**Hand-over: tin snips for heavy sheet**

I spent Tuesday with a wholesaler who supplies roofing and ductwork fitters. They want hand-powered tin snips for straight cuts and notches in sheet that is too heavy for the fitters' ordinary pairs. They would take 10,000 a year.

What they need:

- Cuts mild steel up to 1.5 mm thick (reckon 280 MPa in shear). They would like no more than 200 N on each handle.
- At least 60 mm of cut in one stroke, working right up to the tips, because notches end in corners.
- Fits a tool bag 460 mm long inside, and weighs no more than 1.9 kg.
- Passes their acceptance test, taken from the trade standard for the next smaller size: 534 N on each handle, 203 mm from the pivot, with no lasting bend.
- Survives a full 400 N squeeze at the hands when a nail or other hard object is caught deep in the jaws.
- Play that comes with wear can be taken up on site. The vans carry ordinary inch spanners and nothing special.
- Used outdoors, in cold and rain, with oily gloves. The handles must not slip, feel like bare cold metal or nip the hand at the end of a stroke. The fitters do wipe and oil their tools.

Cost: it has to leave the works at 20 dollars or less. If something has to give, price comes before hand force.

The maker is a mid-sized hand-tool firm. It has injection moulding, turning, milling, grinding, presses, welding, broaching, hammers, cold heading, furnaces, induction heating, painting and blackening. Outside suppliers provide castings, springs, sintered parts, extrusions, wire, bar and catalogue fasteners.

**Design reasoning**

**What the sheet asks of the hand**

The force to shear sheet between two inclined edges is about 0.5 x thickness² x shear strength / tan(angle between the edges). For 1.5 mm steel at 15 degrees that is 0.5 x 2.25 x 280 / 0.268 = 1,180 N. The cut travels from throat to tip, so the hand's leverage falls during the stroke.

Two other loads matter. A 400 N squeeze on a nail in the throat loads the pivot and neck. The acceptance test puts 534 N on the handle at 203 mm.

**One pivot, and what it costs in effort**

A compound linkage would cut the hand force, but it needs two more levers and three more pivots. At 20 dollars, and with price ranked above effort, I choose two halves on one pivot.

The blade reaches 92 mm ahead of the pivot and the cut starts 25 mm ahead, which gives 67 mm of cut. The hand sits 278 mm behind. The lever ratio is 11 at the throat and 3 at the tip.

Using the whole 460 mm bag would lengthen the lever to about 320 mm. The force at the tips would still be about 320 N, and the loops would stand 12 mm further apart at the start of a cut, where their centres are already 163 mm apart. Reaching 200 N at the tips takes a lever of about 515 mm, which no bag of this size holds. I stay at 418 mm overall.

**Edges that keep their angle**

Straight edges between the same end points would meet at about 27 degrees in the throat, which pushes the sheet out, and at about 7 degrees near the tips, which doubles the force there. I crown each edge to a 450 mm radius. The edges then meet at 18 degrees in the throat and at 14 to 16 degrees over the rest.

The edge is ground to an 82 degree wedge. The blade tapers from 12 mm thick at the pivot to about 2 mm at the tip.

Sheet tries to wedge the blades apart. From 15 mm ahead of the pivot, each inner face therefore curves toward the other blade, by 0.08 mm at the tip. As the jaws close, the blades spring each other aside and press together where they cross. I estimate 100 to 160 N of edge pressure, still to be tested. No spring washer is needed.

**Handles in one plane**

Halves cut from 12 mm plate would be cheap, but their handles would lie one above the other and could not meet as a stop. I crank the neck instead, so that both shanks are centred on the plane of the inner faces. A lug on each handle meets its partner 253 mm behind the pivot, when the tips have crossed by 1.5 mm. The coated shanks are then still 6.5 mm apart and the loops 5.5 mm.

Closed loops hold an oily glove better than plain bars, and they also let the hand pull the jaws open. The coated opening is 65 x 34 mm.

The shank is 17.5 x 14.5 mm. Carrying on the 28 mm width that the neck has just behind the pivot would add about 0.4 kg to the pair and break the 1.9 kg limit. The weakest place is the neck where the coat begins, 86 mm behind the pivot: 16.5 x 12.6 mm, with a section modulus of about 480 mm³ after draft and corners. The 400 N squeeze gives 400 x 192 / 480 = 160 MPa there, and the acceptance test gives 534 x 117 / 480 = 130 MPa. In that test the neck is stressed a little more about 50 mm behind the pivot, where I estimate 140 MPa. Soft-annealed, the steel yields at 350 MPa or more.

**One forging, used twice**

Apart from its pivot hole, the lower half is the upper half turned over, so one pair of dies makes all 20,000 halves a year. That serves the cost limit directly. The head has 7 degrees of draft, the handle 12, and the parting line follows the crank. The forging carries 1 mm of stock on the inner face, the cheek and the edge.

The steel is 100Cr6. A 0.45% carbon steel is cheaper but its edge wears sooner, and an oil-hardening tool steel costs more. Blade and pivot area are induction hardened to 58 HRC. Neck and handle stay soft, so they bend before they break. The inner face, pivot hole and bevel are ground after hardening.

**A pivot that stays where it is set**

A rivet is cheapest but can't be adjusted with a spanner. With a plain bolt, the turning half can drag the bolt round and shift the setting. I key the bolt to the lower half with a hexagon, 8 mm across flats, so the upper half turns on a ground journal and nothing rubs on the nut.

With the nail in the throat, the pivot carries 400 x 278 / 25 + 400 = 4.85 kN. The 9.485 mm journal sees 4,850 / 70.7 = 69 MPa of mean shear. I estimate its bending at 260 MPa, which suits a bolt hardened to class 10.9. The journal reaches 5.5 mm into the lower half, so the thread takes no shear.

The nut is bought: a thin nylon-insert lock nut, 5/16-24 UNF and 1/2 inch across flats, to suit the vans' spanners.

**The coat**

Bare steel is cold and slippery. Dipping in plastisol would give a clean coat, but the works has no dip line and does have injection moulding. A 1.5 mm TPE coat is therefore moulded over the primed handle, and it is locked on because it wraps the loop.

The mould needs a steel shut-off round the neck, so the neck is coined to size. Two pairs of pins and two ribs hold the loop against the melt, and a third pair, 0.3 mm clear of the shank, limits its bending. They leave six 2 mm marks and two small notches in each coat.

**Putting it together**

1. Mould a coat on each finished half.
2. Oil the inner faces and lay the upper half across the lower one.
3. Pass the bolt down through the upper half and turn it until the hexagon drops in.
4. With the jaws open, run the nut on from below until the flat faces have no play.
5. Check the drag and the tip crossing, then cut test sheet.

**Check against the brief**

- 1.5 mm mild steel at 200 N: missed over most of the cut. It takes 150 N at 35 mm from the pivot and passes 200 N at about 44 mm. It takes 300 N at 65 mm and 370 N at the tips. Fitters must work deep in the jaws, use both hands or lean on one handle. Before release, this design and a compound linkage must both be costed: if the linkage gets down to 200 N within 20 dollars, 1.9 kg, the 460 mm bag and 60 mm of cut in one stroke, and hands can span its loops, which open wider for the lower force, it has to replace the single pivot. If not, I ask the buyer whether 370 N at the tips will do.
- 60 mm of cut: met for the edge, 67 mm. That a gloved hand can span the loops at the start of that stroke, 163 mm between centres, isn't shown. The reach has to be worked out before release, and if it is too wide, the cut must start further forward, with at least 60 mm of it kept, or the handles must be shorter, which raises the hand force.
- Cutting to the tips: the edges cross there, but I estimate that 1.5 mm sheet parts them by 0.18 mm at 85 mm from the pivot. Expect a burr in the heaviest sheet; to be tested. As notches end there, stiffer blades toward the tips or more set must be worked out before release.
- Length: met, 418 mm shut.
- Mass: met, about 1.6 kg.
- Acceptance test: met by calculation at the neck, about 140 MPa. If the jaws are blocked in the throat, the pivot carries about the same 4.85 kN as with the nail, so it is to be tested too.
- 400 N on a nail: neck and journal shear are met by calculation; the journal's bending and the hard edge's contact with the nail are to be tested.
- Adjustment on site: met with one 1/2 inch spanner. It is sensitive: 14 degrees of nut moves the bolt 0.04 mm, which by estimate uses up the set at the tips.
- Handles: grip in oil and cold is to be tested. Primed steel shows at four pin marks and both notches of each coat; the two shank marks keep a 0.3 mm skin.
- Nipping: missed. The shanks and loops stop 5.5 mm or more apart, which spares a fold of skin but not a whole finger, and the lugs touch. Their contact is a short crest of soft plastic, and its wear is to be tested. Before release, the lugs must move forward, out of the hand's reach, and the handles behind them must shut with room for a gloved finger; both sizes are still to be worked out. The lugs will then be loaded harder, and the loops will start a cut more than 163 mm apart.
- Rain: the bare steel head has only its oil film against rust, so it depends on the fitters' wiping and oiling; to be tested.
- 20 dollars: not costed.

Two more weak spots remain. Opened fully, to 126 degrees from shut, the necks ride up on the backs of the blades, and dry steel may need a light squeeze to let go; the necks need a steeper ramp there, its angle still to be worked out. The mould's shut-off depends on the coined neck size, which the first forgings must prove. The model doesn't yet have the changes named here and in the check above: it still has the single pivot, the same blades and neck ramps, the lugs within the hand's reach and handles that shut without room for a gloved finger.

design.py (build123d, millimetres) builds the pieces and their assembly, and ends with product, the parts list, where each made piece names the folder of its shop programs. Its other words: bodies: what moves as one, the first standing still; joins: how the copies of a body hold; joints: a tree, each at 0 in the pose drawn; holds_by: the pair that keeps a setting, or hand, or load; stops: copies that meet at the end of a range; order: each copy with the way it comes from, and how far; show: about six seconds of the product at work; stands: false if it is held, hung or bolted down; yearly: how many are made in a year; spec: the ratings, loads, sizes and flows of such a product; tolerances: datums, sizes and fits that matter, by piece.

FILE: design.py
"""Long-handled straight-cut tin snips. Both halves come from one forging.

A half has its pivot on Z, its ground inner face at z = 0 and its tip toward -X.
"""
from functools import cache
from math import atan2, degrees, radians, tan

from build123d import *


AJAR = 2.1  # degrees that each half stands off the shut position
WIDE_OPEN = 122  # degrees further, where each neck's ramp runs onto the back of the other blade

# Blade and neck as forged, with 1 of stock on the edge, the inner face and the cheek; it runs out at their ends.
# back, front: y of the two sides at the parting; under, parting, top: heights;
# slope: how far the back leans in beyond its draft; lean: the same below, which chamfers the blade's back;
# ridge: radius above the back; r: the other corners.
#     x   back  front  under parting top  slope lean ridge  r
HEAD = [
    (-92, -5.5, -1.5, -1.0, 1.0, 2.4, 0.3, 0.4, 0.8, 0.6),
    (-89, -9.5, -1.0, -1.0, 1.0, 3.2, 1.5, 0.9, 1.5, 0.7),
    (-84, -13.5, -0.3, -1.0, 1.0, 4.4, 3.7, 1.3, 2.5, 0.8),
    (-76, -18.5, 0.9, -1.0, 1.0, 6.0, 6.5, 1.6, 3.5, 0.9),
    (-64, -24.0, 2.3, -1.0, 1.0, 8.1, 9.4, 1.7, 4.0, 0.9),
    (-51, -28.0, 3.4, -1.0, 1.0, 10.0, 11.0, 1.7, 4.0, 0.9),
    (-38, -29.5, 4.2, -1.0, 1.0, 11.3, 10.8, 1.7, 3.5, 0.9),
    (-24, -29.0, 4.8, -1.0, 1.0, 12.3, 9.6, 1.5, 3.0, 0.9),
    (-10, -27.0, 7.0, -1.0, 1.2, 13.0, 8.6, 1.0, 2.5, 0.9),
    (4, -23.0, 11.0, -1.0, 1.8, 13.0, 7.4, 0.5, 2.0, 0.9),
    (17, -16.5, 15.5, -1.0, 2.4, 12.1, 5.8, 0.2, 1.6, 0.9),
    (30, -8.5, 20.0, -0.3, 2.6, 10.9, 4.0, 0.0, 1.4, 0.9),
    (43, -0.5, 25.0, 0.6, 2.2, 9.7, 2.4, 0.0, 1.3, 0.9),
    (57, 8.0, 30.0, -1.6, 0.6, 8.4, 1.1, 0.0, 1.3, 1.0),
    (71, 14.5, 33.0, -4.4, -1.0, 7.2, 0.3, 0.0, 1.4, 1.2),
    (80, 17.0, 34.1, -5.7, -1.7, 6.6, 0.1, 0.0, 1.5, 1.4),
    (86, 18.0, 34.5, -6.3, -2.0, 6.3, 0.0, 0.0, 1.5, 1.5),
]
TIP_X, GRIP_X = HEAD[0][0], HEAD[-1][0]
DRAFT = 7
# The facet along the cutting side: x, its height over y = 0, its slope in degrees
FACET = [(-94, 1.5, 7), (-80, 2.0, 18), (-64, 3.0, 24), (-48, 4.0, 27), (-34, 4.6, 28), (-25, 5.2, 29), (-18, 7.2, 29), (-12, 10.8, 29), (-4, 19, 29)]
FACET_Y = (-17, 11)
CHEEK = 12  # a half's thickness at the pivot
FACE_END = 48  # the inner face is cut this far, past all that overlaps when shut, and runs out in a relief
# The set: from SET_FROM the inner face curves toward the other blade, by SET at the tip. The blades are drawn free;
# as they close they spring each other aside, and the edges press with 100 to 160 N just where they cross
SET, SET_FROM = 0.08, -15
# The cutting edge, tip to throat; its crown keeps the edges at about 15 degrees all along the cut
EDGE_FROM, EDGE_TO, CROWN_R = (-96, -3.3), (-25, 3.5), 450
THROAT_R, THROAT_ARC = 15, 50
WEDGE = 82  # the edge's angle

# Shank, stop lug and loop: the steel under the coat
SHANK_END, SHANK_INNER, SHANK_OUTER = 205, 13.5, 31
HANDLE_T, HANDLE_R, HANDLE_DRAFT = 14.5, 4, 12
LOOP_X, LOOP_Y, LOOP_L, LOOP_W, LOOP_END_R, LOOP_RIM = 278, 43.5, 89, 58, 23, 10.5
LUG_X, LUG_L, LUG_W, LUG_R = 253, 20, 16, 7.5
BLEND_R = 10
COAT = 1.5
# Pins hold the handle in the middle of the mould from both sides, and leave their marks in the coat
SUPPORTS, SUPPORT_D = [(165, 24), (240, 28), (LOOP_X + (LOOP_L - LOOP_RIM) / 2, LOOP_Y)], 2
# Two ribs of the mould bear on the loop's flanks, under the parting, and leave a notch each
RIB_X, RIB_W, RIB_UNDER, RIB_DRAFT = 290, 2, 3, 3

# Pivot. The bolt's journal runs through the upper half into a seat in the lower one, where a hexagon keeps it from turning.
# So the nut alone sets the blades' tension, nothing rubs on it, and the thread bears no shear
INCH = 25.4
THREAD, PITCH = 5 / 16 * INCH, INCH / 24  # ASME B1.1 5/16-24 UNF
BORE, PLAY, MOUTH = 3 / 8 * INCH, 0.04, 0.5  # bore and seat are H8
SEAT_DEPTH, HEX_AF, HEX_PLAY = 6.5, 8, 0.1
BOLT_HEAD_D, BOLT_HEAD_H, BOLT_HEAD_R = 14, 3.2, 1.3
JOURNAL_END, HEX_END, BOLT_L = 17.5, 21.5, 33  # from under the head; 1 of thread is left to take up wear
BOLT_STEP, BOLT_ROOT_R, BOLT_POINT = 0.4, 0.3, 0.6
THREAD_BLANK = THREAD - 0.65 * PITCH
THREAD_END = HEX_END + BOLT_STEP + PITCH
# ASME B18.16.6 thin nylon-insert nut, 1/2 across flats
NUT_AF, NUT_HEX_H, NUT_CHAMFER, NUT_H, NUT_CROWN = INCH / 2, 4.4, 0.6, 6.6, (12, 10.4)


def section(x, back, front, under, parting, top, slope, lean, ridge, r):
    """The forging's six-sided section, drafted both ways from the parting."""
    down, up = (height * tan(radians(DRAFT)) for height in (parting - under, top - parting))
    corners = [(back + down + lean, under), (front - down, under), (front - up, top), (back + up + slope, top)]
    with BuildSketch(Plane.YZ.offset(x)) as six:
        Polygon(*corners[:2], (front, parting), *corners[2:], (back, parting), align=None)
        for corner, radius in zip(corners, (r, r, r, ridge)):
            fillet(six.vertices().sort_by_distance(corner)[0], radius)
    return six.sketch.face()


def oval(inset):
    """The loop's outline of four arcs, or a line that lies so far inside it."""
    a, b, end_r = LOOP_L / 2 - inset, LOOP_W / 2 - inset, LOOP_END_R - inset
    side_r = (a * a + b * b - 2 * a * end_r) / (2 * (b - end_r))
    join = degrees(atan2(side_r - b, a - end_r))
    with BuildSketch() as shape:
        with BuildLine():
            for way, turn in ((1, 0), (-1, 180)):
                CenterArc((LOOP_X + way * (a - end_r), LOOP_Y), end_r, turn - join, 2 * join)
                CenterArc((LOOP_X, LOOP_Y + way * (b - side_r)), side_r, turn + join, 180 - 2 * join)
        make_face()
    return shape.sketch


def cutting_edge():
    """The edge, and its run-out at the throat."""
    crown = RadiusArc(EDGE_FROM, EDGE_TO, CROWN_R)
    return crown, JernArc(crown @ 1, crown % 1, THROAT_R, THROAT_ARC)


def set_curve():
    """The blade's inner face seen from the side, as x and z."""
    return TangentArc((SET_FROM, 0), (TIP_X - 1, -SET), tangent=(-1, 0))


@cache
def handle(coat):
    """Shank, stop lug and loop, grown by the thickness of a coat."""
    with BuildSketch() as plan:
        add(oval(0))
        with Locations((LUG_X, SHANK_INNER)):
            Rectangle(LUG_X - GRIP_X, SHANK_OUTER - SHANK_INNER, align=(Align.MAX, Align.MIN))
        with Locations((LOOP_X, LOOP_Y)):
            Rectangle(LOOP_X - LUG_X, LOOP_W / 2, align=Align.MAX)
        with Locations(Rot(0, 0, AJAR) * Pos(LUG_X, COAT + LUG_W / 2)):  # the coated lugs meet when shut
            RectangleRounded(LUG_L, LUG_W, LUG_R)
        for corner in ((LUG_X - LUG_L / 2, SHANK_INNER), (LUG_X + LUG_L / 2, SHANK_INNER), (LOOP_X - LOOP_L / 2, SHANK_OUTER)):
            fillet(plan.vertices().sort_by_distance(corner)[0], BLEND_R)
        add(oval(LOOP_RIM), mode=Mode.SUBTRACT)
        offset(amount=coat, kind=Kind.INTERSECTION)
    with BuildPart() as body:
        extrude(plan.sketch, HANDLE_T / 2 + coat, taper=HANDLE_DRAFT)
        split(bisect_by=Plane.YZ.offset(SHANK_END))
        fillet(body.edges().group_by(Axis.Z)[-1].sort_by(Axis.X)[1:], HANDLE_R + coat)
        mirror(about=Plane.XY)
        x, back, front, under, parting, top, slope, lean, ridge, r = HEAD[-1]
        start = section(x, back - coat, front + coat, under - coat, parting, top + coat, slope, lean, ridge + coat, r + coat)
        loft([start, body.faces().sort_by(Axis.X)[0]])
    return body.part


@cache
def make_forging():
    with BuildPart() as forging:
        loft([section(*row) for row in HEAD])
        rails = [Edge.make_spline([Vector(x, y, z - y * tan(radians(slope))) for x, z, slope in FACET]) for y in FACET_Y]
        extrude(Face.make_surface_from_curves(*rails), CHEEK, dir=(0, 0, 1), mode=Mode.SUBTRACT)
        add(handle(0))
    return forging.part


@cache
def half_without_hole():
    """What the halves share: inner face, cheek and edge."""
    crown, throat = cutting_edge()
    bow = set_curve()
    with BuildPart() as half:
        add(make_forging())
        with BuildSketch(Plane.XZ):  # inner face
            with BuildLine():
                add(bow)
                Polyline(bow @ 1, bow @ 1 - (0, CHEEK), (FACE_END, -CHEEK), (FACE_END, 0), bow @ 0)
            make_face()
        extrude(amount=LOOP_W, both=True, mode=Mode.SUBTRACT)
        split(bisect_by=Plane.XY.offset(CHEEK), keep=Keep.BOTTOM)  # cheek
        with BuildSketch(Plane.XY.offset(-SET)):  # bevel of the edge
            with BuildLine():
                add([crown, throat])
                Polyline(throat @ 1, throat @ 1 + (0, THROAT_R), crown @ 0 + (0, THROAT_R), crown @ 0)
            make_face()
        extrude(amount=CHEEK + 1, taper=WEDGE - 90, mode=Mode.SUBTRACT)
    return half.part


def make_upper_half():
    with BuildPart() as half:
        add(half_without_hole())
        with Locations(Pos(0, 0, CHEEK), Rot(180, 0, 0)):
            CounterSinkHole(BORE / 2, BORE / 2 + MOUTH, counter_sink_angle=90)
    return half.part


def make_lower_half():
    with BuildPart() as half:
        add(half_without_hole())
        with Locations(Rot(180, 0, 0)):
            CounterSinkHole(BORE / 2, BORE / 2 + MOUTH, SEAT_DEPTH, counter_sink_angle=90)
        with BuildSketch():
            RegularPolygon((HEX_AF + HEX_PLAY) / 2, 6, major_radius=False)
        extrude(amount=CHEEK, mode=Mode.SUBTRACT)
    return half.part


def support_pins():
    with BuildPart() as pins:
        with BuildSketch(Plane.XY.offset(HANDLE_T / 2)), Locations(SUPPORTS):
            Circle(SUPPORT_D / 2)
        extrude(amount=2 * COAT)
        mirror(about=Plane.XY)
    return pins.part


def side_ribs():
    with BuildPart() as ribs:
        with BuildSketch(Plane.XY.offset(-RIB_UNDER)):
            with Locations((RIB_X, LOOP_Y)):
                Rectangle(RIB_W, LOOP_W + 2 * COAT)
            add(oval(COAT), mode=Mode.SUBTRACT)
        extrude(amount=HANDLE_T / 2, dir=(0, 0, -1), taper=-RIB_DRAFT)
    return ribs.part


def make_grip():
    with BuildPart() as grip:
        add(handle(COAT))
        add([handle(0), support_pins(), side_ribs()], mode=Mode.SUBTRACT)
    return grip.part


def make_pivot_bolt():
    head, journal, neck, thread = BOLT_HEAD_D / 2, (BORE - PLAY) / 2, THREAD_BLANK / 2, THREAD / 2
    with BuildPart() as bolt:
        with BuildSketch(Plane.XZ) as profile:
            Polygon((0, BOLT_HEAD_H), (0, -BOLT_L), (thread - BOLT_POINT, -BOLT_L), (thread, BOLT_POINT - BOLT_L),
                    (thread, -THREAD_END), (neck, -THREAD_END), (neck, -HEX_END - BOLT_STEP), (HEX_AF / 2, -HEX_END),
                    (HEX_AF / 2, -JOURNAL_END), (journal, -JOURNAL_END), (journal, 0), (head, 0), (head, BOLT_HEAD_H), align=None)
            for corner, radius in (((head, BOLT_HEAD_H), BOLT_HEAD_R), ((head, 0), BOLT_ROOT_R), ((journal, 0), BOLT_ROOT_R)):
                fillet(profile.vertices().sort_by_distance(corner)[0], radius)
        revolve(axis=Axis.Z)
        with BuildSketch(Plane.XY.offset(-HEX_END)):
            RegularPolygon(HEX_AF / 2, 6, major_radius=False)
        extrude(amount=HEX_END - JOURNAL_END)
    return bolt.part


def make_lock_nut():
    flat = NUT_AF / 2
    corner = flat + 2 * NUT_CHAMFER
    with BuildPart() as nut:
        with BuildSketch(Plane.XZ):
            Polygon((THREAD / 2, 0), (flat, 0), (corner, NUT_CHAMFER), (corner, NUT_HEX_H - NUT_CHAMFER), (flat, NUT_HEX_H),
                    (NUT_CROWN[0] / 2, NUT_HEX_H), (NUT_CROWN[1] / 2, NUT_H), (THREAD / 2, NUT_H), align=None)
        revolve(axis=Axis.Z)
        with BuildSketch():
            RegularPolygon(flat, 6, major_radius=False)
        extrude(amount=NUT_H, mode=Mode.INTERSECT)
    return nut.part


LEVEL = BOLT_L - CHEEK  # height of the inner faces
SHUT = -2 * AJAR

if __name__ == "__main__":
    upper, lower = Location((0, 0, LEVEL)), Location((0, 0, LEVEL), (180, 0, 0))
    grip = make_grip()
    assembly = Compound(children=[
        lower * make_lower_half(),  # Lower half-1
        upper * make_upper_half(),  # Upper half-1
        lower * grip,  # Grip-1
        upper * grip,  # Grip-2
        upper * Pos(0, 0, CHEEK) * make_pivot_bolt(),  # Pivot bolt-1
        lower * Pos(0, 0, CHEEK) * make_lock_nut(),  # Lock nut-1
    ])

STEEL = "bearing steel 100Cr6"
GRIP_PLASTIC = "TPE"
product = {
    "name": "Tin snips",
    "yearly": 10000,
    "pieces": {
        "Lower half": {"folder": "lower_half", "material": STEEL, "finish": "steel"},
        "Upper half": {"folder": "upper_half", "material": STEEL, "finish": "steel"},
        "Grip": {"folder": "grip", "material": GRIP_PLASTIC, "finish": "#3d383f plastic"},
        "Pivot bolt": {"folder": "pivot_bolt", "material": "bolt steel 23MnB4", "finish": "blackened steel",
                       "threads": [{"male": True, "d": THREAD, "pitch": PITCH, "from": [0, 0, -THREAD_END], "to": [0, 0, -BOLT_L]}]},
        "Lock nut": {"bought": "thin nylon-insert lock nut 5/16-24 UNF", "material": "steel", "finish": "blackened steel", "grams": 4,
                     "threads": [{"male": False, "d": THREAD, "pitch": PITCH, "from": [0, 0, 0], "to": [0, 0, NUT_HEX_H]}]},
    },
    "bodies": {"lower": ["Lower half-1", "Grip-1", "Pivot bolt-1", "Lock nut-1"], "upper": ["Upper half-1", "Grip-2"]},
    "joins": [["Grip-1", "Lower half-1", "overmould"], ["Grip-2", "Upper half-1", "overmould"]],
    # With the jaws open the nut is run down until the flat faces have no play; the set then keeps the pivot under tension.
    "joints": [{"name": "jaws", "type": "hinge", "on": "lower", "moves": "upper", "at": [0, 0, LEVEL], "axis": [0, 0, 1],
                "range": [SHUT, WIDE_OPEN], "holds_by": ["Pivot bolt-1", "Upper half-1"]}],
    "stops": [{"joint": "jaws", "at": SHUT, "between": ["Grip-1", "Grip-2"]},
              {"joint": "jaws", "at": WIDE_OPEN, "between": ["Lower half-1", "Upper half-1"]}],
    "order": [
        {"put": ["Lower half-1"]},
        {"put": ["Grip-1"], "from": [1, 0, 0], "travel": 250},
        {"group": "coated half", "steps": [{"put": ["Upper half-1"]}, {"put": ["Grip-2"], "from": [1, 0, 0], "travel": 250}]},
        {"put": ["@coated half"], "from": [0, 0, 1], "travel": 30},
        {"put": ["Pivot bolt-1"], "from": [0, 0, 1], "travel": 40},
        {"put": ["Lock nut-1"], "from": [0, 0, -1], "travel": 20},
    ],
    "show": [{"move": {"jaws": angle}, "seconds": seconds} for angle, seconds in
             ((60, 1.4), (SHUT, 1.4), (20, 0.7), (0, 0.7), (20, 0.7), (SHUT, 0.8), (0, 0.3))],
    "stands": False,
    "tolerances": {"Upper half": {"datums": [[-BORE, 0, 0], [BORE / 2, 0, CHEEK / 2]],
                                  "features": [{"at": [BORE / 2, 0, CHEEK / 2], "size": "H8", "ra": 0.8}]},
                   "Lower half": {"datums": [[-BORE, 0, 0], [BORE / 2, 0, SEAT_DEPTH / 2]],
                                  "features": [{"at": [BORE / 2, 0, SEAT_DEPTH / 2], "size": "H8"}]}},
    # 1.5 mild steel takes about 150 N at the loops when cut 35 from the pivot, 300 N at 65 and 370 N at the tips.
    # The loads: the standard's test load for the next smaller snips, and a hand's full squeeze.
    "spec": {"size": [415, None, None], "grams": 1600,
             "loads": [{"on": "Grip-2", "newtons": 534, "way": [0, -1, 0], "at": [203, SHANK_OUTER + COAT, LEVEL]},
                       {"joint": "jaws", "newtons": 400}]},
}
